**Rotary storage tray for CNC toolholders**

**Who needs it, and why**
- Machine shops keep prepared toolholders in cabinets beside their machines. Holders at the back are hard to reach.
- They need a tray that turns on the cabinet's column and brings any holder to the front.

**What it must hold**
- At least 40 SK40 holders (ISO 7388-1, with pull studs) and 12 HSK-A63 holders (ISO 12164-1), upright, each lifted straight out.
- 140 kg in all. One half may be full while the other is empty.
- Ground shanks must not be marked.
- Users change the mix of holders on site, without tools and with no more than 80 N. A place stays put when its holder is pulled with 50 N.

**What it fits**
- Steel column, 60 mm ±0.25, with a cross hole for a 12 mm pin every 25 mm. Up to five trays share it, each set at any hole.
- Nothing may sweep beyond 1,100 mm diameter. Each tray may take up 260 mm of column.

**Use**
- Turned by hand, without end, below 10 rpm. It stops by itself at four positions, 90° apart.
- With one half full: under 30 N at the edge to keep it turning, and no more than 5 mm of sag.
- 20 to 60 N to leave a stop.
- A 300 N jerk where the user grips it bends nothing.
- One person lifts the empty tray onto the column: 16 kg at most, without anything that stays on the column.
- Indoors, with coolant drips and chips. Liquid must not collect.

**Business**
- 1,000 a year for at least five years.
- Factory cost: 240 euros at most.

**Maker**
- A metalware firm with welding, machining, sheet, tube and press shops and a paint line. Regular suppliers do castings, forgings, plastics, rubber, heat treatment, plating and standard parts.

# The design

**1. What the loads come to**

140 kg is 1,373 N. I design for 1,600 N over 60 places, or 26.7 N each. With one half full, 800 N acts on average 193 mm from the axis and tilts the tray with 155 Nm. That case governs the hub, the arms and the turning force.

**2. Sixty places inside the circle**

SK40 flanges are 63.55 mm across, so I allow 74 mm along a row and 103 mm across it.

- *Two concentric rings* would take about 65 places within 1,100 mm. They need a rolled rim and a separate opening for every place.
- *One large square* with four rows in each quarter would be 894 mm wide, and its corners would sweep 1,264 mm.
- *Chosen:* a 680 mm square with three rows in each quarter, plus one row outside each side. The square's corners sweep 962 mm, and the outer rows stay inside that.

Each quarter holds 3 + 4 + 4 places. A fourth insert in the short row would have a corner 22 mm from the axis, inside the 34 mm radius of the hub. With four per outer row, the total is 60.

**3. A frame of stock tube**

A deep-drawn tray would need press tools. At perhaps 200,000 euros over 5,000 trays, they add 40 euros each, a sixth of the cost aim. I weld stock tube and laser-cut sheet instead.

- Arms and rim are S235 tube, 40 x 20 x 1.5 mm, on edge. If one arm took the whole half load, its root would see 800 N x (193 − 34) mm = 127 Nm. Over a section modulus of 1,630 mm³ that is 78 MPa, against a yield of 235 MPa.
- Four equal decks of 1.25 mm S355 carry the inner rows. With 2 mm sheet in decks, strips and outer carriers the tray would weigh 17.9 kg, 1.9 kg too much. The 27 mm web between two slots bears about 107 N over 310 mm. Alone it would sag some 45 mm. A 25 x 1.25 mm strip on edge under each web brings this to about 0.1 mm.
- The outer carriers are folded channels, 110 mm wide and 25 mm deep.

**4. Handles that fill the corners**

Eight bent straps, 25 x 3 mm on edge, run out from the rim along the ends of the outer carriers and slant back to it. They support the carriers, close the outline and serve as grips. A 300 N jerk at the middle of the 164 mm run, taken as a simple beam, gives 12.3 Nm over 37.5 mm³, or 328 MPa. S235 would bend, so the straps are S355.

**5. Exchangeable sockets**

Bare steel would mark the shanks, and fixed holes would fix the mix. Moulded ABS inserts snap into 80 mm slots. At 60,000 a year they pay for moulds.

- Both kinds have the same skirt, hooks and keys, so either fits anywhere.
- Holders hang by their flanges. In the SK40 insert, eight fins leave 0.5 mm of play, so the taper cannot wedge.
- HSK shanks hang in a cup whose post enters the hollow end.
- Every socket drains downwards.

**6. Carrying and tilting are separate jobs**

A thrust ball bearing carries the weight. Two acetal bushes, 175 mm apart, take the tilt: 155 Nm / 0.175 m = 886 N each.

- With a friction of 0.2 the bushes resist with 2 x 886 x 0.2 x 0.03 = 10.6 Nm. The detent's drag adds about 1.4 Nm. At the grip, 468 mm out, that is 26 N.
- Bushes 100 mm apart would need about 43 N. So would a plain thrust washer in place of the bearing.
- 175 mm is seven hole pitches, so both bushes run midway between the column's holes. An eighth pitch would take 273 mm of column, more than the 260 mm allowed. Their 10 mm lands stay clear of the hole edges.

The bushes have a 60.4 mm bore once pressed in, which leaves 0.15 mm of play on the largest column.

**7. A click that holds**

A hand latch would need a second hand. A spring ball plunger works by itself, but it needs leverage. Its 10 mm ball rests on the rim of an 8 mm seat with about 64 N. With friction of 0.15 it resists with some 118 N. At the hub's 34 mm radius that would be 9 N at the grip. At 90 mm it is about 23 N.

The seats are therefore in a 200 mm ring of 42CrMo4, which also roofs the bearing against chips. The ring is nitrocarburised, so it is pressed on after welding and coating.

**8. Height setting**

A collar slides on the column and rests on a 12 mm cross pin. Two set screws take out its play. It holds the bearing and the plunger, and the tray simply lifts off it. Drips that get into the bearing's cup would stay there, so a 5 mm hole at the bearing's outer edge leads them down through the floor.

**9. How each piece is made**

- Hub sleeve: turned from S355 tube, with its seats near the ends, away from the arms' welds.
- Arms, rim rails: sawn stock. The arms are coped on the mill, and each tube has a drain hole.
- Decks and ribs: laser-cut, the decks with rounded slot corners. Outer carriers: laser-cut, then folded with one bend radius.
- Straps: flat bar, bent the easy way.
- Index ring: laser-cut, faced, drilled, nitrocarburised, with the bore ground.
- Inserts: injection-moulded, with even walls, draft and two slides for the hooks.
- Bushes: turned acetal.
- Collar: turned S235 with a laser-cut lug welded on, then bored and zinc-plated.

**10. What we buy**

- Thrust bearing 51114, 70 x 95 x 18 mm
- Ball plunger M16 x 33, 50 to 110 N, and its lock nut
- Clevis pin 12 x 90, washer and R-clip
- Two M8 x 10 set screws

**11. Order of assembly**

1. Weld the arms to the sleeve on a mandrel, then the rim, then the ribs.
2. Weld on the decks, opposite quarters in turn, then the outer carriers and the straps.
3. Straighten, mask the running faces and powder-coat.
4. Press on the index ring and the bushes. Snap in the inserts.
5. Screw the plunger and its nut loosely into the lug. At the cabinet, pin and clamp the collar, lay in the greased bearing and lower the tray.
6. Screw the plunger further in until the click is firm, lock it and try all four stops.

**12. Check against the brief**

- Places: met, 45 SK40 and 15 HSK-A63.
- Shanks not marked: met, they touch only ABS.
- 140 kg: to be tested. The arms have ample margin, and so have the deck webs on their strips. The first tray gets a proof load.
- Change of mix without tools, 80 N: to be tested, 40 to 60 N estimated. Pull of 50 N: to be tested.
- Column and 25 mm steps: met, with 60.4 mm bores on at most 60.25 mm. Five trays: met, as each keeps within its 260 mm.
- Sweep: met, 962 mm. Column height: met, 232.5 mm, or about 248 mm with the pin's clip hanging down.
- Endless turning: met. Stopping by itself at four positions: met for a full tray below about 1.5 rpm, as lifting the ball takes up 2.2 mm x 83 N = 0.18 J, missed for a full one at speed. The detent is no brake, so the hand must slow it. At 10 rpm the full load carries about 8 J, and a stop that yields at 60 N takes up only about 1 J. Question to the buyer before release: may the hand do the braking? If not, a damper has to be worked out that takes up the other 7 J and hardly drags on a slow tray. The model has none. Missed also with one half full: the ball draws it home with at most 64 N x 4/3 x 0.09 m = 7.7 Nm, against 10.6 Nm in the bushes. These need less than half that friction.
- Turning force under 30 N: to be tested, about 26 N estimated.
- Leaving a stop, 20 to 60 N: to be tested. The estimate is 23 N, but without friction it would be only 16 N. Under 20 N, it needs a stronger plunger. With one half full, the bushes add 23 N.
- Sag of 5 mm: to be tested. Play on the smallest column gives 0.65 / 175 x 481 = 1.8 mm at a corner, and arm bending about 0.6 mm.
- 300 N jerk: the strap stays below yield. Its weld to the 1.5 mm rim wall is to be tested.
- Mass: to be tested, about 15.8 kg estimated. Rim 3.4, arms 1.5, decks 1.8, ribs 0.6, carriers 1.1, straps 1.3, sleeve and ring 2.6 and plastics about 3.2 make 15.5 kg. Paint and weld metal add about 0.3 kg. That leaves little to spare, so a tray must be weighed welded and painted. Above 16 kg, the sleeve's 75 mm band has to be turned down between its shoulders. The thin sheet also warps more in welding than 2 mm would.
- Drainage: met for the SK40 sockets, which are open below. To be tested with coolant for the HSK cups, which have two 4 mm drains each, and for the bearing's cup, which has a roof and a drain through its floor. The drain is open for 3.5 mm beside the bearing. Cutting fluid can crack stressed ABS, so loaded inserts have to be soaked in coolant before release.
- Cost: not costed. It has to be worked out against the 240 euros before release. Stock tube, flat sheet and equal quarters serve it.

One more point stays open: inserts in a part-filled row can slide along their slot, so a place may not stay put there. The slots need stops, unless the buyer agrees to keep the rows full. The bearing needs grease once a year.

design.py (build123d, millimetres) builds the pieces and their assembly, and ends with product, the parts list, where each made piece names the folder of its shop programs. Its other words: bodies: what moves as one, the first standing still; joins: how the copies of a body hold; joints: a tree, each at 0 in the pose drawn; holds_by: the pair that keeps a setting, or hand, or load; lifts_off: kept on by its weight, or free to be pulled out; followers: pushed along until they touch; order: each copy with the way it comes from, and how far; show: about six seconds of the product at work; stands: false if it is held, hung or bolted down; mounted: what a wall, door or bench holds; part_of: the larger machine; carries: the load of its use; yearly: how many are made in a year; spec: the ratings, loads, sizes and flows of such a product; turn: leaves its place by turning; tolerances: datums, sizes and fits that matter, by piece.

FILE: design.py
"""Rotary tray for CNC toolholders: a welded frame with 60 snap-in inserts, indexing on a cabinet's column."""
import math

from build123d import *


# Frame of EN 10305-5 tube
FRAME = 680
TUBE_W, TUBE_H, TUBE_WALL, TUBE_R = 20, 40, 1.5, 3
RIM_CENTRE = (FRAME - TUBE_W) / 2
ARM_END = FRAME / 2 - TUBE_W
VENT_D, VENT_X = 5, 280  # drain in the underside of each tube

# Handle straps, by their centre line
STRAP_T, STRAP_H, STRAP_R = 3, 25, 7.5
STRAP_X, STRAP_SPAN, STRAP_SHORT, STRAP_ANGLE = 162.5, 142, 25, 30
STRAP_LONG = STRAP_SHORT + STRAP_SPAN * math.tan(math.radians(STRAP_ANGLE))

# Decks and outer carriers
SHEET, BEND_R, CORNER_R = 1.25, 2, 2
ROW_PITCH, ROW_X, ROW_Y = 107, 170, -167
ROWS_X = [ROW_X + i * ROW_PITCH for i in (-1, 0, 1)]
DECK_W, DECK_L, DECK_GAP = 333, 336, 4  # one seam in the gap joins two decks to their arm
SLOT_W, SLOT_L, SHORT_SLOT_L = 80, 280, 264  # the ends stop the sockets of a full row
STOP_Y, STOP_W = -98.5, 5  # a bridge keeps the short row away from the hub
HUB_CUT_R = 38
DECK_PLUG_D, DECK_PLUGS = 8, 5  # plug-weld holes over the rim
DECK_RIB_T, DECK_RIB_H, DECK_RIB_L = SHEET, 25, ARM_END - TUBE_W / 2
CARRIER_L, CARRIER_W, CARRIER_H = 2 * STRAP_X - STRAP_T, 110, 25  # its inner flange spaces the straps
CARRIER_Y = -(FRAME + CARRIER_W) / 2
EARS_L, EAR_W, SIGHT_D = 335, 94, 4  # each ear lies on a strap, with a sight hole over it

# Inserts
INSERT_L, INSERT_W, INSERT_H, INSERT_PITCH = 103, 74, 17, 74.2
PER_ROW = 4
WALL, DRAFT, INSERT_R, EDGE_R = 2.5, 1, 1.5, 0.8
SHOULDER_H, PAD_L, PAD_W, PAD_DRAFT = 15, 74, 71, 10  # raised middle
NOTCH_W, NOTCH_FLARE, EAVE_X, TOE_X = 43, 5, 46.5, 47.5
TOE_LIFT = 0.9  # the toe dips as its hook bends
HOOK_X = SLOT_W / 2 - 0.2
HOOK_BACK, CEILING = HOOK_X - WALL, SHOULDER_H - WALL
LEAN = 0.3  # draft over a short face
HOOK_W, HOOK_DROP, SLIT_W = 16, 6.5, 2.2
BARB, BARB_LAND, BARB_Z = 1, 0.7, -SHEET - 0.5  # with room for the powder
KEY_W, KEY_PITCH, KEY_LEAD = 10, 32, 1.2  # rigid keys beside the hooks locate the insert across its slot
RIB_T, RIB_H, RIB_ANGLES = 1.5, 12, (45, 90, 135)
MOUTH = 0.5  # chamfer of each socket
TAPER_D, TAPER_SLOPE, FLANGE_GAP = 44.45, 7 / 48, 3.2  # SK40, ISO 7388-1: 7:24, the flange above the gauge line
TAPER_PLAY = 0.5  # the flange bears on the top and the taper can't wedge
FINS_D = TAPER_D + 2 * TAPER_SLOPE * FLANGE_GAP + TAPER_PLAY  # at the top face
GUIDE_TUBE_D, GUIDE_TUBE_L, GUIDE_TUBE_WALL, GUIDE_TUBE_SLOPE = 46.2, 60, 2, 0.02
FINS, FIN_T = 8, 2.2  # ribs in both sockets that centre the shank
CUP_D, CUP_SLOPE = 49.2, 1 / 20  # HSK-A63, ISO 12164-1: 1:10, with play so that the flange bears
CUP_BORE, CUP_MOUTH = 50.8, 1.3  # between the fins; the mouth's chamfer runs on over them
CUP_DEPTH, DRAIN_D, DRAIN_R = 33, 4, 19.5
POST_D, POST_Z = 32, 7  # enters the hollow shank
POST_RING_D, POST_RING_Z, FUNNEL_D = 18, 12, 16.5  # its bore leads the coolant tube in

# Hub
COLUMN_D, COLUMN_FIT, GRID = 60, 60.4, 25  # precision tube, +-0.25, EN 10305, with a pin hole every 25
BUSH_D, BUSH_L, BUSH_LEAD, BUSH_TIGHT = 64, 16, 3, 0.1
SLEEVE_D, SLEEVE_BORE, SLEEVE_L = 68, 62, 7 * GRID + BUSH_L
BEAD_D, BEAD_L, BEAD_RAMP, GROOVE_D, GROOVE_W = 64.7, 3.7, 1.5, 65, 4  # each bush snaps into a groove
BAND_D = 75  # the tube as drawn: a shoulder for the arms above and for the index ring below
SEAT_D, SEAT_TIP_D, SEAT_LEAD = 69.98, 67.5, 3.5  # slip fit in the thrust bearing, so that the tray lifts off
CHAMFER = 0.5
RING_D, RING_BORE, RING_T, RING_TIGHT = 200, 71, 5.6, 0.06
INDEX_R, INDEX_ANGLE = 90, -45  # the ball's track, greased
INDEX_HOLE, INDEX_DEPTH, INDEX_EDGE, DRILL_POINT = 8, 1.4, 0.2, 118  # blind seats

# Support
NECK_D, NECK_H, HEAD_D, COLLAR_H = 80, 34, 110, 57
RECESS_D, RECESS_Z, GREASE_D = 97, 40, 4
RECESS_DRAIN_D, RECESS_DRAIN_L = 5, 10  # runs on into the recess's wall, to open beside the bearing
CROSS_HOLE, PIN_Z = 12.2, 12  # for an ISO 2341 pin
PIN_SWING = [-241, 27.5]  # it is free in its holes until the clip meets the collar's head
SCREW_D, SCREW_L, SCREW_ANGLES = 8, 10, (135, 225)  # ISO 4026; they draw the collar along the pin onto the column
LUG_W, LUG_T = 32, 12
NOSE_GAP = 0.5  # between plunger body and index ring

# Bought: bearing 51114 (ISO 104), ball plunger M16 x 33, nut ISO 4035, pin ISO 2341, washer ISO 7089, R-clip
BEARING_BORE, BEARING_CLEAR, BEARING_D, BEARING_H = 70, 72, 95, 18
BEARING_BALL, BEARING_BALLS = 9.525, 24
PLUNGER_D, PLUNGER_PITCH, PLUNGER_L, PLUNGER_BALL, PLUNGER_STROKE = 16, 2, 33, 10, 3.5
PLUNGER_HEX, PLUNGER_HEX_DEPTH = 8, 6.4
NUT_AF, NUT_H = 24, 8
PIN_D, PIN_L, PIN_HEAD_D, PIN_HEAD_H, PIN_CHAMFER = 12, 90, 20, 4, 1.6
PIN_HOLE_D, PIN_HOLE_AT, CLIP_WIRE, CLIP_L = 3.2, 84.5, 2.5, 45
WASHER_BORE, WASHER_D, WASHER_T = 13, 24, 2.5

# Heights above the collar's underside
SLEEVE_Z = PIN_Z + 1.5 * GRID - BUSH_L / 2  # both bushes run midway between the column's holes
HUB_PROUD = 55  # above the deck
DECK_Z = SLEEVE_Z + SLEEVE_L - HUB_PROUD - SHEET
FRAME_Z = DECK_Z - TUBE_H
RING_Z = RECESS_Z + BEARING_H  # the whole index lies below the holders' pull studs
SEAT_L, BAND_FOOT, BAND_TOP = RING_Z - SLEEVE_Z, RING_Z + RING_T - SLEEVE_Z, FRAME_Z - SLEEVE_Z  # on the sleeve
PLUNGER_Z = RING_Z - NOSE_GAP
BALL_Z = RING_Z + INDEX_EDGE - math.sqrt(PLUNGER_BALL ** 2 - INDEX_HOLE ** 2) / 2  # seated on the hole's rim
PRELOAD = PLUNGER_Z + PLUNGER_STROKE - PLUNGER_BALL / 2 - BALL_Z  # the seated ball is still pushed in so far

UP = (Align.CENTER, Align.CENTER, Align.MIN)
DOWN = (Align.CENTER, Align.CENTER, Align.MAX)


def radial(angle, height):
    """A place on the hub's axis, its z pointing outward."""
    return Rot(Z=angle) * Pos(Z=height) * Rot(Y=90)


def tube_section():
    with BuildSketch() as section:
        RectangleRounded(TUBE_W, TUBE_H, TUBE_R)
        offset(amount=-TUBE_WALL, mode=Mode.SUBTRACT)
    return section.sketch


def make_rim_rail():
    """Mitred side of the square frame; its inner face looks to +y."""
    with BuildPart() as rail:
        with BuildSketch(Plane.YZ):
            add(tube_section())
        extrude(amount=FRAME / 2, both=True)
        with BuildSketch():
            Trapezoid(FRAME, TUBE_W, 45)
        extrude(amount=TUBE_H, both=True, mode=Mode.INTERSECT)
        with Locations((VENT_X, 0, 0)):
            Cylinder(VENT_D / 2, TUBE_H, align=DOWN, mode=Mode.SUBTRACT)
    return rail.part


def make_arm():
    """Spoke from hub to rim, its root coped to the sleeve; the origin is on the hub's axis."""
    with BuildPart() as arm:
        with BuildSketch(Plane.YZ):
            add(tube_section())
        extrude(amount=ARM_END)
        Hole(SLEEVE_D / 2)
        with Locations((VENT_X, 0, 0)):
            Cylinder(VENT_D / 2, TUBE_H, align=DOWN, mode=Mode.SUBTRACT)
    return arm.part


def make_deck():
    """One quarter's plate with three slots; the origin is on the hub's axis."""
    with BuildPart() as deck:
        with BuildSketch() as plan:
            with Locations((DECK_GAP / 2, -DECK_GAP / 2)):
                Rectangle(DECK_W, DECK_L, align=(Align.MIN, Align.MAX))
            Circle(HUB_CUT_R, mode=Mode.SUBTRACT)
            for x, length in zip(ROWS_X, (SHORT_SLOT_L, SLOT_L, SLOT_L)):
                with Locations((x, ROW_Y - SLOT_L / 2)):
                    Rectangle(SLOT_W, length, align=(Align.CENTER, Align.MIN), mode=Mode.SUBTRACT)
            with Locations((ROWS_X[0], STOP_Y)):
                Rectangle(SLOT_W, STOP_W)
            fillet(plan.vertices(), CORNER_R)
            with Locations((ROW_X, -RIM_CENTRE)), GridLocations(ROW_PITCH / 2, 0, DECK_PLUGS, 1):
                Circle(DECK_PLUG_D / 2, mode=Mode.SUBTRACT)
        extrude(amount=SHEET)
    return deck.part


def make_deck_rib():
    """Strip on edge from arm to rim, under the deck between two rows."""
    with BuildPart() as rib:
        Box(DECK_RIB_T, DECK_RIB_L, DECK_RIB_H, align=(Align.CENTER, Align.MAX, Align.MAX))
    return rib.part


def carrier_plan(width):
    """The carrier's outline with its openings; the blank, if width is the unfolded one."""
    with BuildSketch() as plan:
        RectangleRounded(CARRIER_L, width, CORNER_R)
        RectangleRounded(EARS_L, EAR_W, CORNER_R)
        RectangleRounded(SLOT_L, SLOT_W, CORNER_R, mode=Mode.SUBTRACT)
        with GridLocations(2 * STRAP_X, 0, 2, 1):
            Circle(SIGHT_D / 2, mode=Mode.SUBTRACT)
    return plan.sketch


def make_outer_carrier():
    """Slotted channel, flanges down; the underside of its web is z = 0."""
    with BuildPart() as carrier:
        with BuildSketch(Plane.YZ) as section:
            with Locations((0, SHEET)):
                Rectangle(CARRIER_W, CARRIER_H, align=(Align.CENTER, Align.MAX))
            Rectangle(CARRIER_W - 2 * SHEET, CARRIER_H, align=(Align.CENTER, Align.MAX), mode=Mode.SUBTRACT)
            fillet(section.vertices().group_by(Axis.Y)[1], BEND_R)
            fillet(section.vertices().group_by(Axis.Y)[-1], BEND_R + SHEET)
        extrude(amount=EARS_L / 2, both=True)
        extrude(carrier_plan(CARRIER_W + 2 * CARRIER_H), CARRIER_H, both=True, mode=Mode.INTERSECT)
        fillet(carrier.edges().filter_by(Axis.Y).group_by(Axis.Z)[0], CORNER_R)
    return carrier.part


def make_handle_strap():
    """Flat bar on edge: the long leg bears the outer carrier, the slanted run is the grip."""
    with BuildPart() as strap:
        with BuildLine() as path:
            FilletPolyline((0, 0), (0, -STRAP_LONG), (STRAP_SPAN, -STRAP_SHORT), (STRAP_SPAN, 0), radius=STRAP_R)
        with BuildSketch(Plane.XZ):
            Rectangle(STRAP_T, STRAP_H)
        sweep(path=path.wire())
    return strap.part


def insert_block(inset=0):
    """The notched body of an insert, or its hollow if inset by the wall."""
    with BuildPart() as block:
        with BuildSketch() as plan:
            Rectangle(INSERT_L - 2 * inset, INSERT_W - 2 * inset)
            with PolarLocations(INSERT_L / 2, 2):
                Trapezoid(NOTCH_W + 2 * inset, INSERT_L / 2 - HOOK_X + inset, 90 - NOTCH_FLARE,
                          rotation=90, align=(Align.CENTER, Align.MIN), mode=Mode.SUBTRACT)
            fillet(plan.vertices(), INSERT_R)
        extrude(amount=SHOULDER_H - inset, taper=DRAFT)
        with BuildSketch(Plane.XY.offset(SHOULDER_H - inset)):
            RectangleRounded(PAD_L - 2 * inset, PAD_W - 2 * inset, INSERT_R)
        extrude(amount=INSERT_H - SHOULDER_H, taper=PAD_DRAFT)
    return block.part


def shoulder_edges(block):
    return block.faces().filter_by(Plane.XY).sort_by(Axis.Z)[-2].outer_wire().edges()


def insert_form():
    """The outside of an insert, its top overhanging the hooks."""
    with BuildPart() as form:
        add(insert_block())
        with BuildSketch(Plane.XZ):
            Polygon((HOOK_BACK, CEILING), (EAVE_X, CEILING + LEAN), (EAVE_X - LEAN, SHOULDER_H),
                    (HOOK_BACK, SHOULDER_H), align=None)
            mirror(about=Plane.YZ)
        extrude(amount=(NOTCH_W + WALL) / 2, both=True)
        fillet(shoulder_edges(form), EDGE_R)
    return form.part


def insert_hollow():
    with BuildPart() as hollow:
        add(insert_block(WALL))
        fillet(shoulder_edges(hollow), EDGE_R)
    return hollow.part


def insert_shell():
    """Skirt, snap hooks, keys and ribs of both inserts; z = 0 stands on the steel."""
    with BuildPart() as shell:
        add(insert_form())
        with BuildSketch(Plane.XZ):  # a toe lies over the steel; the barb under it has a lead-in
            Polygon((HOOK_BACK, 0), (HOOK_BACK + LEAN, -HOOK_DROP), (HOOK_X - 2 * LEAN, -HOOK_DROP),
                    (HOOK_X + BARB, BARB_Z - BARB_LAND), (HOOK_X + BARB, BARB_Z), (HOOK_X, BARB_Z),
                    (HOOK_X, 0), (TOE_X, TOE_LIFT), (TOE_X, WALL), (HOOK_BACK, WALL + LEAN), align=None)
            mirror(about=Plane.YZ)
        extrude(amount=(HOOK_W + SLIT_W) / 2, both=True)
        add(insert_hollow(), mode=Mode.SUBTRACT)
        with BuildSketch(Plane.YZ):  # slits that free the hooks
            with Locations((0, -HOOK_DROP)), GridLocations(HOOK_W + SLIT_W, 0, 2, 1):
                Trapezoid(SLIT_W, HOOK_DROP + CEILING, 90 - DRAFT, align=(Align.CENTER, Align.MIN))
        extrude(amount=INSERT_L / 2, both=True, mode=Mode.SUBTRACT)
        with BuildSketch():
            with GridLocations(HOOK_X + HOOK_BACK, KEY_PITCH, 2, 2):
                Rectangle(WALL, KEY_W)
        extrude(amount=-HOOK_DROP, taper=DRAFT)
        tips = shell.edges(Select.LAST).filter_by(Axis.Y).group_by(Axis.Z)[0].group_by(Axis.X)
        chamfer(tips[0] + tips[-1], KEY_LEAD)
        for angle in RIB_ANGLES:
            with BuildSketch(Plane.XY.offset(INSERT_H - WALL)):
                Rectangle((INSERT_W - WALL) / math.sin(math.radians(angle)) - RIB_T / 2, RIB_T, rotation=angle)
            extrude(amount=-RIB_H, taper=DRAFT / 2)
    return shell.part


def socket_room(diameter, slope, depth, mouth=MOUTH):
    """The tapered room of a shank, with a chamfered mouth."""
    r, floor = diameter / 2, INSERT_H - depth
    with BuildPart() as room:
        with BuildSketch(Plane.XZ):
            Polygon((0, floor), (r - slope * depth, floor), (r - slope * mouth, INSERT_H - mouth),
                    (r + mouth, INSERT_H), (0, INSERT_H), align=None)
        revolve(axis=Axis.Z)
    return room.part


def taper_room():
    """The guide tube's bore, less the fins whose edges follow the holder's taper."""
    with BuildPart() as room:
        add(socket_room(GUIDE_TUBE_D, GUIDE_TUBE_SLOPE, GUIDE_TUBE_L))
        with BuildSketch(Plane.XY.offset(INSERT_H - GUIDE_TUBE_L)):
            with PolarLocations(GUIDE_TUBE_D / 2, FINS):
                Rectangle(GUIDE_TUBE_D / 2, FIN_T)
        extrude(amount=GUIDE_TUBE_L - 2 * MOUTH, taper=DRAFT / 2, mode=Mode.SUBTRACT)
        with Locations((0, 0, INSERT_H)):
            Cone(FINS_D / 2 - TAPER_SLOPE * GUIDE_TUBE_L, FINS_D / 2, GUIDE_TUBE_L, align=DOWN)
    return room.part


def post(inset=0):
    """The stepped post in a cup, or its hollow if inset by the wall."""
    r, ring, lean = POST_D / 2 - inset, POST_RING_D / 2 - inset, math.tan(math.radians(DRAFT))
    foot, step, top = INSERT_H - CUP_DEPTH - WALL, POST_Z - inset, POST_RING_Z - inset
    with BuildPart() as form:
        with BuildSketch(Plane.XZ):
            Polygon((0, foot), (r + lean * (step - foot), foot), (r, step),
                    (ring + lean * (top - step), step), (ring, top), (0, top), align=None)
        revolve(axis=Axis.Z)
    return form.part


def cup_room():
    with BuildPart() as room:
        with Locations((0, 0, INSERT_H)):
            Cone(CUP_BORE / 2 - CUP_SLOPE * CUP_DEPTH, CUP_BORE / 2, CUP_DEPTH, align=DOWN)
        with BuildSketch(Plane.XY.offset(INSERT_H - CUP_DEPTH)):
            with PolarLocations(CUP_D / 2, FINS, 180 / FINS):
                Rectangle(CUP_D / 4, FIN_T)
        extrude(amount=CUP_DEPTH, taper=DRAFT / 2, mode=Mode.SUBTRACT)
        add(socket_room(CUP_D, CUP_SLOPE, CUP_DEPTH, CUP_MOUTH))
        add(post(), mode=Mode.SUBTRACT)
        with Locations((0, 0, POST_RING_Z)):
            Cone(POST_RING_D / 2 - WALL, FUNNEL_D / 2, WALL, align=DOWN)
    return room.part


def socket_boss(diameter, slope, depth, wall):
    """The wall round a socket, hanging from the insert's top."""
    r = diameter / 2 + wall
    with BuildPart() as boss:
        with Locations((0, 0, INSERT_H)):
            Cone(r - slope * depth, r, depth, align=DOWN)
    return boss.part


def make_taper_insert():
    with BuildPart() as insert:
        add(insert_shell())
        add(socket_boss(GUIDE_TUBE_D, GUIDE_TUBE_SLOPE, GUIDE_TUBE_L, GUIDE_TUBE_WALL))
        add(taper_room(), mode=Mode.SUBTRACT)
    return insert.part


def make_cup_insert():
    with BuildPart() as insert:
        add(insert_shell())
        add(socket_boss(CUP_BORE, CUP_SLOPE, CUP_DEPTH + WALL, WALL))
        add(cup_room(), mode=Mode.SUBTRACT)
        add(post(WALL), mode=Mode.SUBTRACT)
        with BuildSketch(Plane.XY.offset(INSERT_H - CUP_DEPTH)):  # coolant drains
            with PolarLocations(DRAIN_R, 2):
                Circle(DRAIN_D / 2)
        extrude(amount=-WALL, mode=Mode.SUBTRACT)
    return insert.part


def make_hub_sleeve():
    """Its seats and the ring's shoulder lie at the ends, away from the arms' welds."""
    ring = (RING_BORE + RING_TIGHT) / 2
    with BuildPart() as sleeve:
        with BuildSketch(Plane.XZ):
            Polygon((0, 0), (SEAT_TIP_D / 2, 0), (SEAT_D / 2, SEAT_LEAD), (SEAT_D / 2, SEAT_L),
                    (ring, SEAT_L + 2 * CHAMFER), (ring, BAND_FOOT), (BAND_D / 2, BAND_FOOT), (BAND_D / 2, BAND_TOP),
                    (SLEEVE_D / 2, BAND_TOP), (SLEEVE_D / 2, SLEEVE_L), (0, SLEEVE_L), align=None)
        revolve(axis=Axis.Z)
        Hole(SLEEVE_BORE / 2)
        with Locations((0, 0, 0), (0, 0, SLEEVE_L - BUSH_L)):
            Cylinder(BUSH_D / 2, BUSH_L, align=UP, mode=Mode.SUBTRACT)
        with Locations((0, 0, BUSH_L - GROOVE_W), (0, 0, SLEEVE_L - BUSH_L)):
            Cylinder(GROOVE_D / 2, GROOVE_W, align=UP, mode=Mode.SUBTRACT)
        rims = sleeve.edges().filter_by(GeomType.CIRCLE).group_by(Axis.Z)
        chamfer(rims[0].sort_by(SortBy.RADIUS)[:1] + rims[-1], CHAMFER)
    return sleeve.part


def make_guide_bush():
    bore = (COLUMN_FIT + BUSH_TIGHT) / 2  # it closes by the interference
    with BuildPart() as bush:
        Cylinder((BUSH_D + BUSH_TIGHT) / 2, BUSH_L - BEAD_RAMP, align=UP)
        with Locations((0, 0, BUSH_L - BEAD_RAMP)):  # this end leads
            Cylinder(BEAD_D / 2, BEAD_L - BEAD_RAMP, align=DOWN)
            Cone(BEAD_D / 2, BEAD_D / 2 - CHAMFER, BEAD_RAMP, align=UP)
        Hole(bore)
        with Locations(Pos(), Pos(Z=BUSH_L) * Rot(X=180)):  # lead-ins for the column
            Cone(SLEEVE_BORE / 2, bore, BUSH_LEAD, align=UP, mode=Mode.SUBTRACT)
    return bush.part


def make_index_ring():  # pressed against the sleeve's shoulder; it bears on the thrust bearing and roofs it
    tip = INDEX_HOLE / 2 / math.tan(math.radians(DRILL_POINT / 2))
    with BuildPart() as ring:
        Cylinder(RING_D / 2, RING_T, align=UP)
        with Locations((0, 0, RING_T)):
            CounterSinkHole(RING_BORE / 2, RING_BORE / 2 + CHAMFER, counter_sink_angle=90)
        with Locations(Rot(X=180)), PolarLocations(INDEX_R, 4, INDEX_ANGLE):
            CounterSinkHole(INDEX_HOLE / 2, INDEX_HOLE / 2 + INDEX_EDGE, INDEX_DEPTH, counter_sink_angle=90)
        with Locations((0, 0, INDEX_DEPTH)), PolarLocations(INDEX_R, 4, INDEX_ANGLE):
            Cone(INDEX_HOLE / 2, 0, tip, align=UP, mode=Mode.SUBTRACT)
    return ring.part


def make_support_collar():  # pinned and clamped to the column; its cup shields the bearing
    with BuildPart() as collar:
        with BuildSketch(Plane.XZ):
            Polygon((COLUMN_FIT / 2, 0), (NECK_D / 2, 0), (NECK_D / 2, NECK_H), (HEAD_D / 2, NECK_H),
                    (HEAD_D / 2, COLLAR_H), (RECESS_D / 2, COLLAR_H), (RECESS_D / 2, RECESS_Z),
                    (COLUMN_FIT / 2, RECESS_Z), align=None)
        revolve(axis=Axis.Z)
        rims = collar.edges().filter_by(GeomType.CIRCLE).group_by(Axis.Z)
        chamfer(rims[0] + rims[-1], CHAMFER)
        with Locations(radial(0, PIN_Z)):
            Hole(CROSS_HOLE / 2)
        with Locations(*AT_SCREWS):
            Cylinder(SCREW_D / 2, NECK_D, align=UP, mode=Mode.SUBTRACT)  # M8, ISO 261
        with Locations(AT_GREASE):
            Cylinder(GREASE_D / 2, HEAD_D, align=UP, mode=Mode.SUBTRACT)
        with Locations((0, RECESS_D / 2, NECK_H)):  # drain, drilled from below at the back
            Cylinder(RECESS_DRAIN_D / 2, RECESS_DRAIN_L, align=UP, mode=Mode.SUBTRACT)
    return collar.part


def make_plunger_lug():  # the origin is on the collar's axis
    with BuildPart() as lug:
        with BuildSketch():
            SlotCenterPoint((INDEX_R / 2, 0), (INDEX_R, 0), LUG_W)
            Circle(HEAD_D / 2, mode=Mode.SUBTRACT)
        extrude(amount=LUG_T)
        with Locations((INDEX_R, 0, 0)):
            Hole(PLUNGER_D / 2)  # M16 x 2, ISO 261
    return lug.part


def make_set_screw():
    with BuildPart() as screw:
        Cylinder(SCREW_D / 2, SCREW_L, align=DOWN)
        chamfer(screw.edges().sort_by(Axis.Z)[0], 0.075 * SCREW_D)
        with BuildSketch():
            RegularPolygon(SCREW_D / 4, 6, major_radius=False)
        extrude(amount=-0.4 * SCREW_L, mode=Mode.SUBTRACT)
    return screw.part


def make_bearing_washer(bore):
    with BuildPart() as washer:
        Cylinder(BEARING_D / 2, (BEARING_H - 0.55 * BEARING_BALL) / 2, align=UP)
        Hole(bore / 2)
        fillet(washer.edges().filter_by(GeomType.CIRCLE).group_by(Axis.Z)[0], 1)
        with Locations((0, 0, BEARING_H / 2 + 0.02 * BEARING_BALL - 0.02)):
            Torus((BEARING_BORE + BEARING_D) / 4, 0.52 * BEARING_BALL, mode=Mode.SUBTRACT)
    return washer.part


def make_bearing_balls():
    track = (BEARING_BORE + BEARING_D) / 4
    with BuildPart() as cage:
        Cylinder(track + 0.58 * BEARING_BALL, 0.35 * BEARING_BALL)
        Hole(track - 0.58 * BEARING_BALL)
        with PolarLocations(track, BEARING_BALLS):
            Sphere(BEARING_BALL / 2)
    return cage.part


def make_plunger_body():
    with BuildPart() as body:
        Cylinder(PLUNGER_D / 2, PLUNGER_L, align=DOWN)
        chamfer(body.edges().filter_by(GeomType.CIRCLE), 0.08 * PLUNGER_D)
        Hole(PLUNGER_BALL / 2 + 0.05, 0.6 * PLUNGER_L)  # room for ball and spring
        with BuildSketch(Plane.XY.offset(-PLUNGER_L)):
            RegularPolygon(PLUNGER_HEX / 2, 6, major_radius=False)
        extrude(amount=PLUNGER_HEX_DEPTH, mode=Mode.SUBTRACT)
    return body.part


def make_plunger_ball():
    with BuildPart() as ball:
        with Locations((0, 0, PLUNGER_STROKE - PLUNGER_BALL / 2)):
            Sphere(PLUNGER_BALL / 2)
    return ball.part


def make_lock_nut():
    with BuildPart() as nut:
        with BuildSketch():
            RegularPolygon(NUT_AF / 2, 6, major_radius=False)
        extrude(amount=NUT_H)
        Hole(PLUNGER_D / 2)
    return nut.part


def make_cross_pin():
    with BuildPart() as pin:
        Cylinder(PIN_D / 2, PIN_L, align=DOWN)
        Cylinder(PIN_HEAD_D / 2, PIN_HEAD_H, align=UP)
        ends = pin.edges().group_by(Axis.Z)
        chamfer(ends[0] + ends[-1], PIN_CHAMFER)
        with Locations(Location((0, 0, -PIN_HOLE_AT), (90, 0, 0))):
            Hole(PIN_HOLE_D / 2)
    return pin.part


def make_pin_washer():
    with BuildPart() as washer:
        Cylinder(WASHER_D / 2, WASHER_T, align=UP)
        Hole(WASHER_BORE / 2)
    return washer.part


def make_r_clip():
    """Its straight leg lies on the x axis, in the cross hole of a pin along z."""
    grip, loop, bend, y = (PIN_D + CLIP_WIRE) / 2 + 0.05, 2.4 * CLIP_WIRE, 2 * CLIP_WIRE, 3.2 * CLIP_WIRE
    x = math.sqrt((grip + bend) ** 2 - y ** 2)
    back = -x - math.sqrt((bend + loop) ** 2 - (y - loop) ** 2)
    on_loop, on_grip = loop / (loop + bend), grip / (grip + bend)
    tip = CLIP_L + back - loop - CLIP_WIRE / 2
    with BuildPart() as clip:
        with BuildLine() as wire:
            run = Line((tip, 0), (back, 0))
            for end in ((back - on_loop * (x + back), loop + on_loop * (y - loop)), (-on_grip * x, on_grip * y),
                        (on_grip * x, on_grip * y), (x + 0.77 * bend, y - 0.64 * bend)):
                run = TangentArc(run @ 1, end, tangent=run % 1)
        with BuildSketch(Plane.YZ.offset(tip)):
            Circle(CLIP_WIRE / 2)
        sweep(path=wire.line)
    return clip.part


QUARTERS = [Rot(Z=90 * q) for q in range(4)]
ALONG_ROW = [(i - (PER_ROW - 1) / 2) * INSERT_PITCH for i in range(PER_ROW)]
# The row beside the hub has three inserts, the others four.
ON_DECK = [Pos(x, ROW_Y + s, DECK_Z + SHEET) for x in ROWS_X for s in ALONG_ROW if (x, s) != (ROWS_X[0], ALONG_ROW[-1])]
ON_CARRIER = [Pos(s, CARRIER_Y, DECK_Z + SHEET) * Rot(Z=90) for s in ALONG_ROW]
SEATS = [(f"{steel}-{q}", turn * place) for steel, places in (("Deck", ON_DECK), ("Outer carrier", ON_CARRIER))
         for q, turn in enumerate(QUARTERS, 1) for place in places]
WITH_CUPS = ("Deck-2", "Outer carrier-3")
CUP_SEATS = [(steel, place) for steel, place in SEATS if steel in WITH_CUPS]
TAPER_SEATS = [(steel, place) for steel, place in SEATS if steel not in WITH_CUPS]
STRAPS = [turn * Pos(0, -FRAME / 2, DECK_Z - STRAP_H / 2) * Rot(Y=flip) * Pos(X=STRAP_X)
          for turn in QUARTERS for flip in (0, 180)]
DECK_RIBS = [turn * Pos(x + ROW_PITCH / 2, -TUBE_W / 2, DECK_Z) for turn in QUARTERS for x in ROWS_X[:2]]
AT_SCREWS = [radial(angle, PIN_Z) for angle in SCREW_ANGLES]
AT_GREASE = radial(-90, RECESS_Z + BEARING_H / 2)  # a grease gun's needle reaches the balls from the front
AT_LUG = Rot(Z=INDEX_ANGLE)
AT_PLUNGER = AT_LUG * Pos(X=INDEX_R)
AT_PIN = Pos(-NECK_D / 2, 0, PIN_Z) * Rot(0, -90, 0)

if __name__ == "__main__":
    arm, rail, deck, carrier = make_arm(), make_rim_rail(), make_deck(), make_outer_carrier()
    strap, bush, taper, cup = make_handle_strap(), make_guide_bush(), make_taper_insert(), make_cup_insert()
    rib, screw = make_deck_rib(), make_set_screw()
    assembly = Compound(children=[
        Pos(Z=SLEEVE_Z) * make_hub_sleeve(),  # Hub sleeve-1
        Pos(Z=RING_Z) * make_index_ring(),  # Index ring-1
        *[turn * Pos(Z=FRAME_Z + TUBE_H / 2) * Rot(Z=-90) * arm for turn in QUARTERS],  # Arm
        *[turn * Pos(0, -RIM_CENTRE, FRAME_Z + TUBE_H / 2) * rail for turn in QUARTERS],  # Rim rail
        *[place * rib for place in DECK_RIBS],  # Deck rib
        *[turn * Pos(Z=DECK_Z) * deck for turn in QUARTERS],  # Deck
        *[turn * Pos(0, CARRIER_Y, DECK_Z) * carrier for turn in QUARTERS],  # Outer carrier
        *[place * strap for place in STRAPS],  # Handle strap
        *[place * taper for _, place in TAPER_SEATS],  # Taper insert
        *[place * cup for _, place in CUP_SEATS],  # Cup insert
        Pos(Z=SLEEVE_Z) * bush,  # Guide bush-1
        Pos(Z=SLEEVE_Z + SLEEVE_L) * Rot(X=180) * bush,  # Guide bush-2
        Pos() * make_support_collar(),  # Support collar-1
        AT_LUG * Pos(Z=NECK_H) * make_plunger_lug(),  # Plunger lug-1
        Pos(Z=RECESS_Z) * make_bearing_washer(BEARING_CLEAR),  # Bearing housing washer-1
        Pos(Z=RECESS_Z + BEARING_H / 2) * make_bearing_balls(),  # Bearing balls-1
        Pos(Z=RING_Z) * Rot(X=180) * make_bearing_washer(BEARING_BORE),  # Bearing shaft washer-1
        AT_PLUNGER * Pos(Z=PLUNGER_Z) * make_plunger_body(),  # Plunger body-1
        AT_PLUNGER * Pos(Z=PLUNGER_Z - PRELOAD) * make_plunger_ball(),  # Plunger ball-1
        AT_PLUNGER * Pos(Z=NECK_H - NUT_H) * make_lock_nut(),  # Lock nut-1
        AT_PIN * make_cross_pin(),  # Cross pin-1
        AT_PIN * Pos(Z=-NECK_D - WASHER_T) * make_pin_washer(),  # Pin washer-1
        AT_PIN * Pos(Z=-PIN_HOLE_AT) * Rot(Z=-90) * make_r_clip(),  # R clip-1
        *[place * Pos(Z=COLUMN_D / 2 + SCREW_L) * screw for place in AT_SCREWS],  # Set screw
    ])


def copies(name, count):
    return [f"{name}-{i + 1}" for i in range(count)]


def point(place, height):
    return list((place * Pos(Z=height)).position)


def put(names, way, travel):
    return {"put": names, "from": way, "travel": travel}


ABOVE, BELOW = [0, 0, 1], [0, 0, -1]
OUTWARD = {1: [0, -1, 0], 2: [1, 0, 0], 3: [0, 1, 0], 4: [-1, 0, 0]}
INSERTS = copies("Taper insert", len(TAPER_SEATS)) + copies("Cup insert", len(CUP_SEATS))
# MAG: fillets at tubes, ribs and straps and under the ears, plugs and stitches at the sheets; the weld metal is left off
WELDS = [[a, b, "weld"] for q in OUTWARD for a, b in (
    (f"Arm-{q}", "Hub sleeve-1"), (f"Arm-{q}", f"Rim rail-{q}"), (f"Rim rail-{q}", f"Rim rail-{q % 4 + 1}"),
    *[(f"Deck-{q}", f"{tube}-{n}") for tube in ("Arm", "Rim rail") for n in (q, q % 4 + 1)],
    *[(f"Deck rib-{n}", steel) for steel in (f"Arm-{q % 4 + 1}", f"Rim rail-{q}", f"Deck-{q}") for n in (2 * q - 1, 2 * q)],
    (f"Outer carrier-{q}", f"Rim rail-{q}"),
    *[(f"Handle strap-{n}", f"{steel}-{q}") for steel in ("Rim rail", "Outer carrier") for n in (2 * q - 1, 2 * q)])]
PAINTED = {"material": "mild steel S235", "finish": "#e4e6ee paint"}
PAINTED_S355 = {**PAINTED, "material": "structural steel S355"}
PLATED = {"material": "mild steel S235", "finish": "zinc steel"}
MOULDED = {"material": "ABS", "finish": "#363d60 plastic"}
BEARING = {"bought": "thrust ball bearing 51114, 70 x 95 x 18", "material": "bearing steel 100Cr6", "finish": "ground steel"}
PLUNGER = {"bought": "ball plunger M16 x 33, socket, steel, 50 to 110 N"}

product = {
    "name": "Rotary tray for CNC toolholders",
    "yearly": 1000,
    "part_of": "tool cabinet with a 60 mm column",
    "stands": False,
    # The collar sits on the cross pin, in any of the column's holes, and its two set screws clamp it to the column.
    "mounted": ["Support collar-1"],
    "pieces": {
        "Hub sleeve": {"folder": "hub_sleeve", **PAINTED_S355, "inside": "steel"},
        "Index ring": {"folder": "index_ring", "material": "alloy steel 42CrMo4", "finish": "blackened steel"},
        "Arm": {"folder": "arm", **PAINTED},
        "Rim rail": {"folder": "rim_rail", **PAINTED},
        "Deck": {"folder": "deck", **PAINTED_S355},
        "Deck rib": {"folder": "deck_rib", **PAINTED},
        "Outer carrier": {"folder": "outer_carrier", **PAINTED},
        "Handle strap": {"folder": "handle_strap", **PAINTED_S355},
        "Taper insert": {"folder": "taper_insert", **MOULDED},
        "Cup insert": {"folder": "cup_insert", **MOULDED},
        "Guide bush": {"folder": "guide_bush", "material": "acetal (POM)", "finish": "#8a8fa3 plastic"},
        "Support collar": {"folder": "support_collar", **PLATED},
        "Plunger lug": {"folder": "plunger_lug", **PLATED, "threads": [
            {"male": False, "d": PLUNGER_D, "pitch": PLUNGER_PITCH, "from": [INDEX_R, 0, 0], "to": [INDEX_R, 0, LUG_T]}]},
        "Bearing housing washer": {**BEARING, "grams": 129.5},
        "Bearing balls": {**BEARING, "grams": 87.5},
        "Bearing shaft washer": {**BEARING, "grams": 133},
        "Plunger body": {**PLUNGER, "material": "mild steel", "finish": "blackened steel", "grams": 39.5, "threads": [
            {"male": True, "d": PLUNGER_D, "pitch": PLUNGER_PITCH, "from": [0, 0, -PLUNGER_L], "to": [0, 0, 0]}]},
        "Plunger ball": {**PLUNGER, "material": "hardened steel", "finish": "hardened steel", "grams": 4},
        "Lock nut": {"bought": "ISO4035 M16"},
        "Set screw": {"bought": f"ISO4026 M{SCREW_D}x{SCREW_L}"},
        "Cross pin": {"bought": "clevis pin ISO2341 B 12 x 90, 3.2 mm cross hole, zinc-plated",
                      "material": "free-cutting steel", "finish": "zinc steel", "grams": 89},
        "Pin washer": {"bought": "ISO7089 M12"},
        "R clip": {"bought": "R-clip 2.5 mm, for 9 to 13 mm pin, DIN11024, zinc-plated",
                   "material": "spring steel", "finish": "zinc steel", "grams": 4.1},
    },
    "bodies": {
        "support": ["Support collar-1"],
        "tray": ["Hub sleeve-1", "Index ring-1", "Bearing shaft washer-1", *copies("Guide bush", 2),
                 *copies("Arm", 4), *copies("Rim rail", 4), *copies("Deck", 4), *copies("Outer carrier", 4),
                 *copies("Deck rib", 8), *copies("Handle strap", 8), *INSERTS],
        "ball": ["Plunger ball-1"],
        "pin": ["Cross pin-1", "R clip-1"],
    },
    "joins": [
        *WELDS,
        *[[insert, steel, "snap"] for insert, (steel, _) in zip(INSERTS, TAPER_SEATS + CUP_SEATS)],
        *[[name, "Hub sleeve-1", "snap"] for name in copies("Guide bush", 2)],  # a press fit as well
        ["Index ring-1", "Hub sleeve-1", "press"],
        ["Index ring-1", "Bearing shaft washer-1", "rests"],  # friction takes the washer round
        ["Plunger lug-1", "Support collar-1", "weld"],
        ["R clip-1", "Cross pin-1", "snap"],
        ["Bearing housing washer-1", "Support collar-1", "rests"],  # it centres itself under the tray's weight
    ],
    "joints": [
        # The bearing only carries; the cabinet's column, running in the two bushes, keeps the tray from tilting
        {"name": "turn", "type": "hinge", "on": "support", "moves": "tray", "at": [0, 0, RING_Z], "axis": ABOVE,
         "lifts_off": True, "holds_by": ["Plunger ball-1", "Index ring-1"]},
        # The bought plunger's whole stroke; the ball comes fully out only with the tray lifted.
        {"name": "detent", "type": "slide", "on": "support", "moves": "ball", "axis": BELOW,
         "at": point(AT_PLUNGER, BALL_Z), "range": [-PRELOAD, PLUNGER_STROKE - PRELOAD]},
        # With its clip off, the pin also pulls out, to set the tray's height
        {"name": "pin", "type": "hinge", "on": "support", "moves": "pin", "at": [0, 0, PIN_Z], "axis": [1, 0, 0],
         "range": PIN_SWING},
    ],
    "followers": [{"joint": "detent", "between": ["Plunger ball-1", "Index ring-1"], "toward": -1}],
    "order": [
        {"group": "tray", "steps": [
            {"put": ["Hub sleeve-1"]},
            *[put([f"Arm-{q}"], way, 40) for q, way in OUTWARD.items()],
            *[put([f"Rim rail-{q}"], way, 40) for q, way in OUTWARD.items()],
            put(copies("Deck rib", 8), ABOVE, 50),
            put(copies("Deck", 4), ABOVE, 80),
            put(copies("Outer carrier", 4), ABOVE, 50),
            *[put([f"Handle strap-{2 * q - 1}", f"Handle strap-{2 * q}"], BELOW, 50) for q in OUTWARD],
            # The frame is welded on a mandrel and powder-coated here, before the ring and any plastic go on.
            put(["Index ring-1"], BELOW, 40),
            put(["Guide bush-1"], BELOW, 50),
            put(["Guide bush-2"], ABOVE, 50),
            put(INSERTS[::2], ABOVE, 80),
            put(INSERTS[1::2], ABOVE, 80),
        ]},
        {"put": ["Support collar-1"]},
        put(["Plunger lug-1"], [1, -1, 0], 30),  # welded on before the collar is bored, drilled and plated
        put(["Plunger body-1", "Plunger ball-1"], BELOW, 50),
        put(["Lock nut-1"], BELOW, 30),  # tightened last, once the plunger is set against the tray
        put(["Cross pin-1"], [-1, 0, 0], 110),  # the collar is first slid onto the cabinet's column
        put(["Pin washer-1"], [1, 0, 0], 20),
        put(["R clip-1"], [0, 1, 0], 60),
        *[put([name], list(place.z_axis.direction), 20) for name, place in zip(copies("Set screw", 2), AT_SCREWS)],
        put(["Bearing housing washer-1", "Bearing balls-1", "Bearing shaft washer-1"], ABOVE, 40),
        put(["@tray"], ABOVE, 80),
    ],
    "show": [{"move": {"turn": 90 * q}, "seconds": 1.5} for q in OUTWARD],
    "carries": [{"on": INSERTS, "newtons": 1600}],  # in all, spread evenly
    # The press fit alone passes the detent's torque to the tray, and keeps the ring on when the tray is lifted.
    "tolerances": {
        "Hub sleeve": {"features": [{"at": [(RING_BORE + RING_TIGHT) / 2, 0, SEAT_L + RING_T / 2], "size": "js8"}]},
        "Index ring": {"features": [{"at": [RING_BORE / 2, 0, RING_T / 2], "size": "H6"}]},
    },
    "spec": {
        "size": [FRAME + 2 * CARRIER_W, FRAME + 2 * CARRIER_W, SLEEVE_Z + SLEEVE_L],
        # The inserts are storage sockets for these spindles' holders, with no spindle's fit or nose
        "mates": [["Taper insert-1", "SK40 spindle", point(TAPER_SEATS[0][1], INSERT_H), ABOVE],
                  ["Cup insert-1", "HSK-A63 spindle", point(CUP_SEATS[0][1], INSERT_H), ABOVE],
                  ["Guide bush-2", "column 60"]],
    },
}
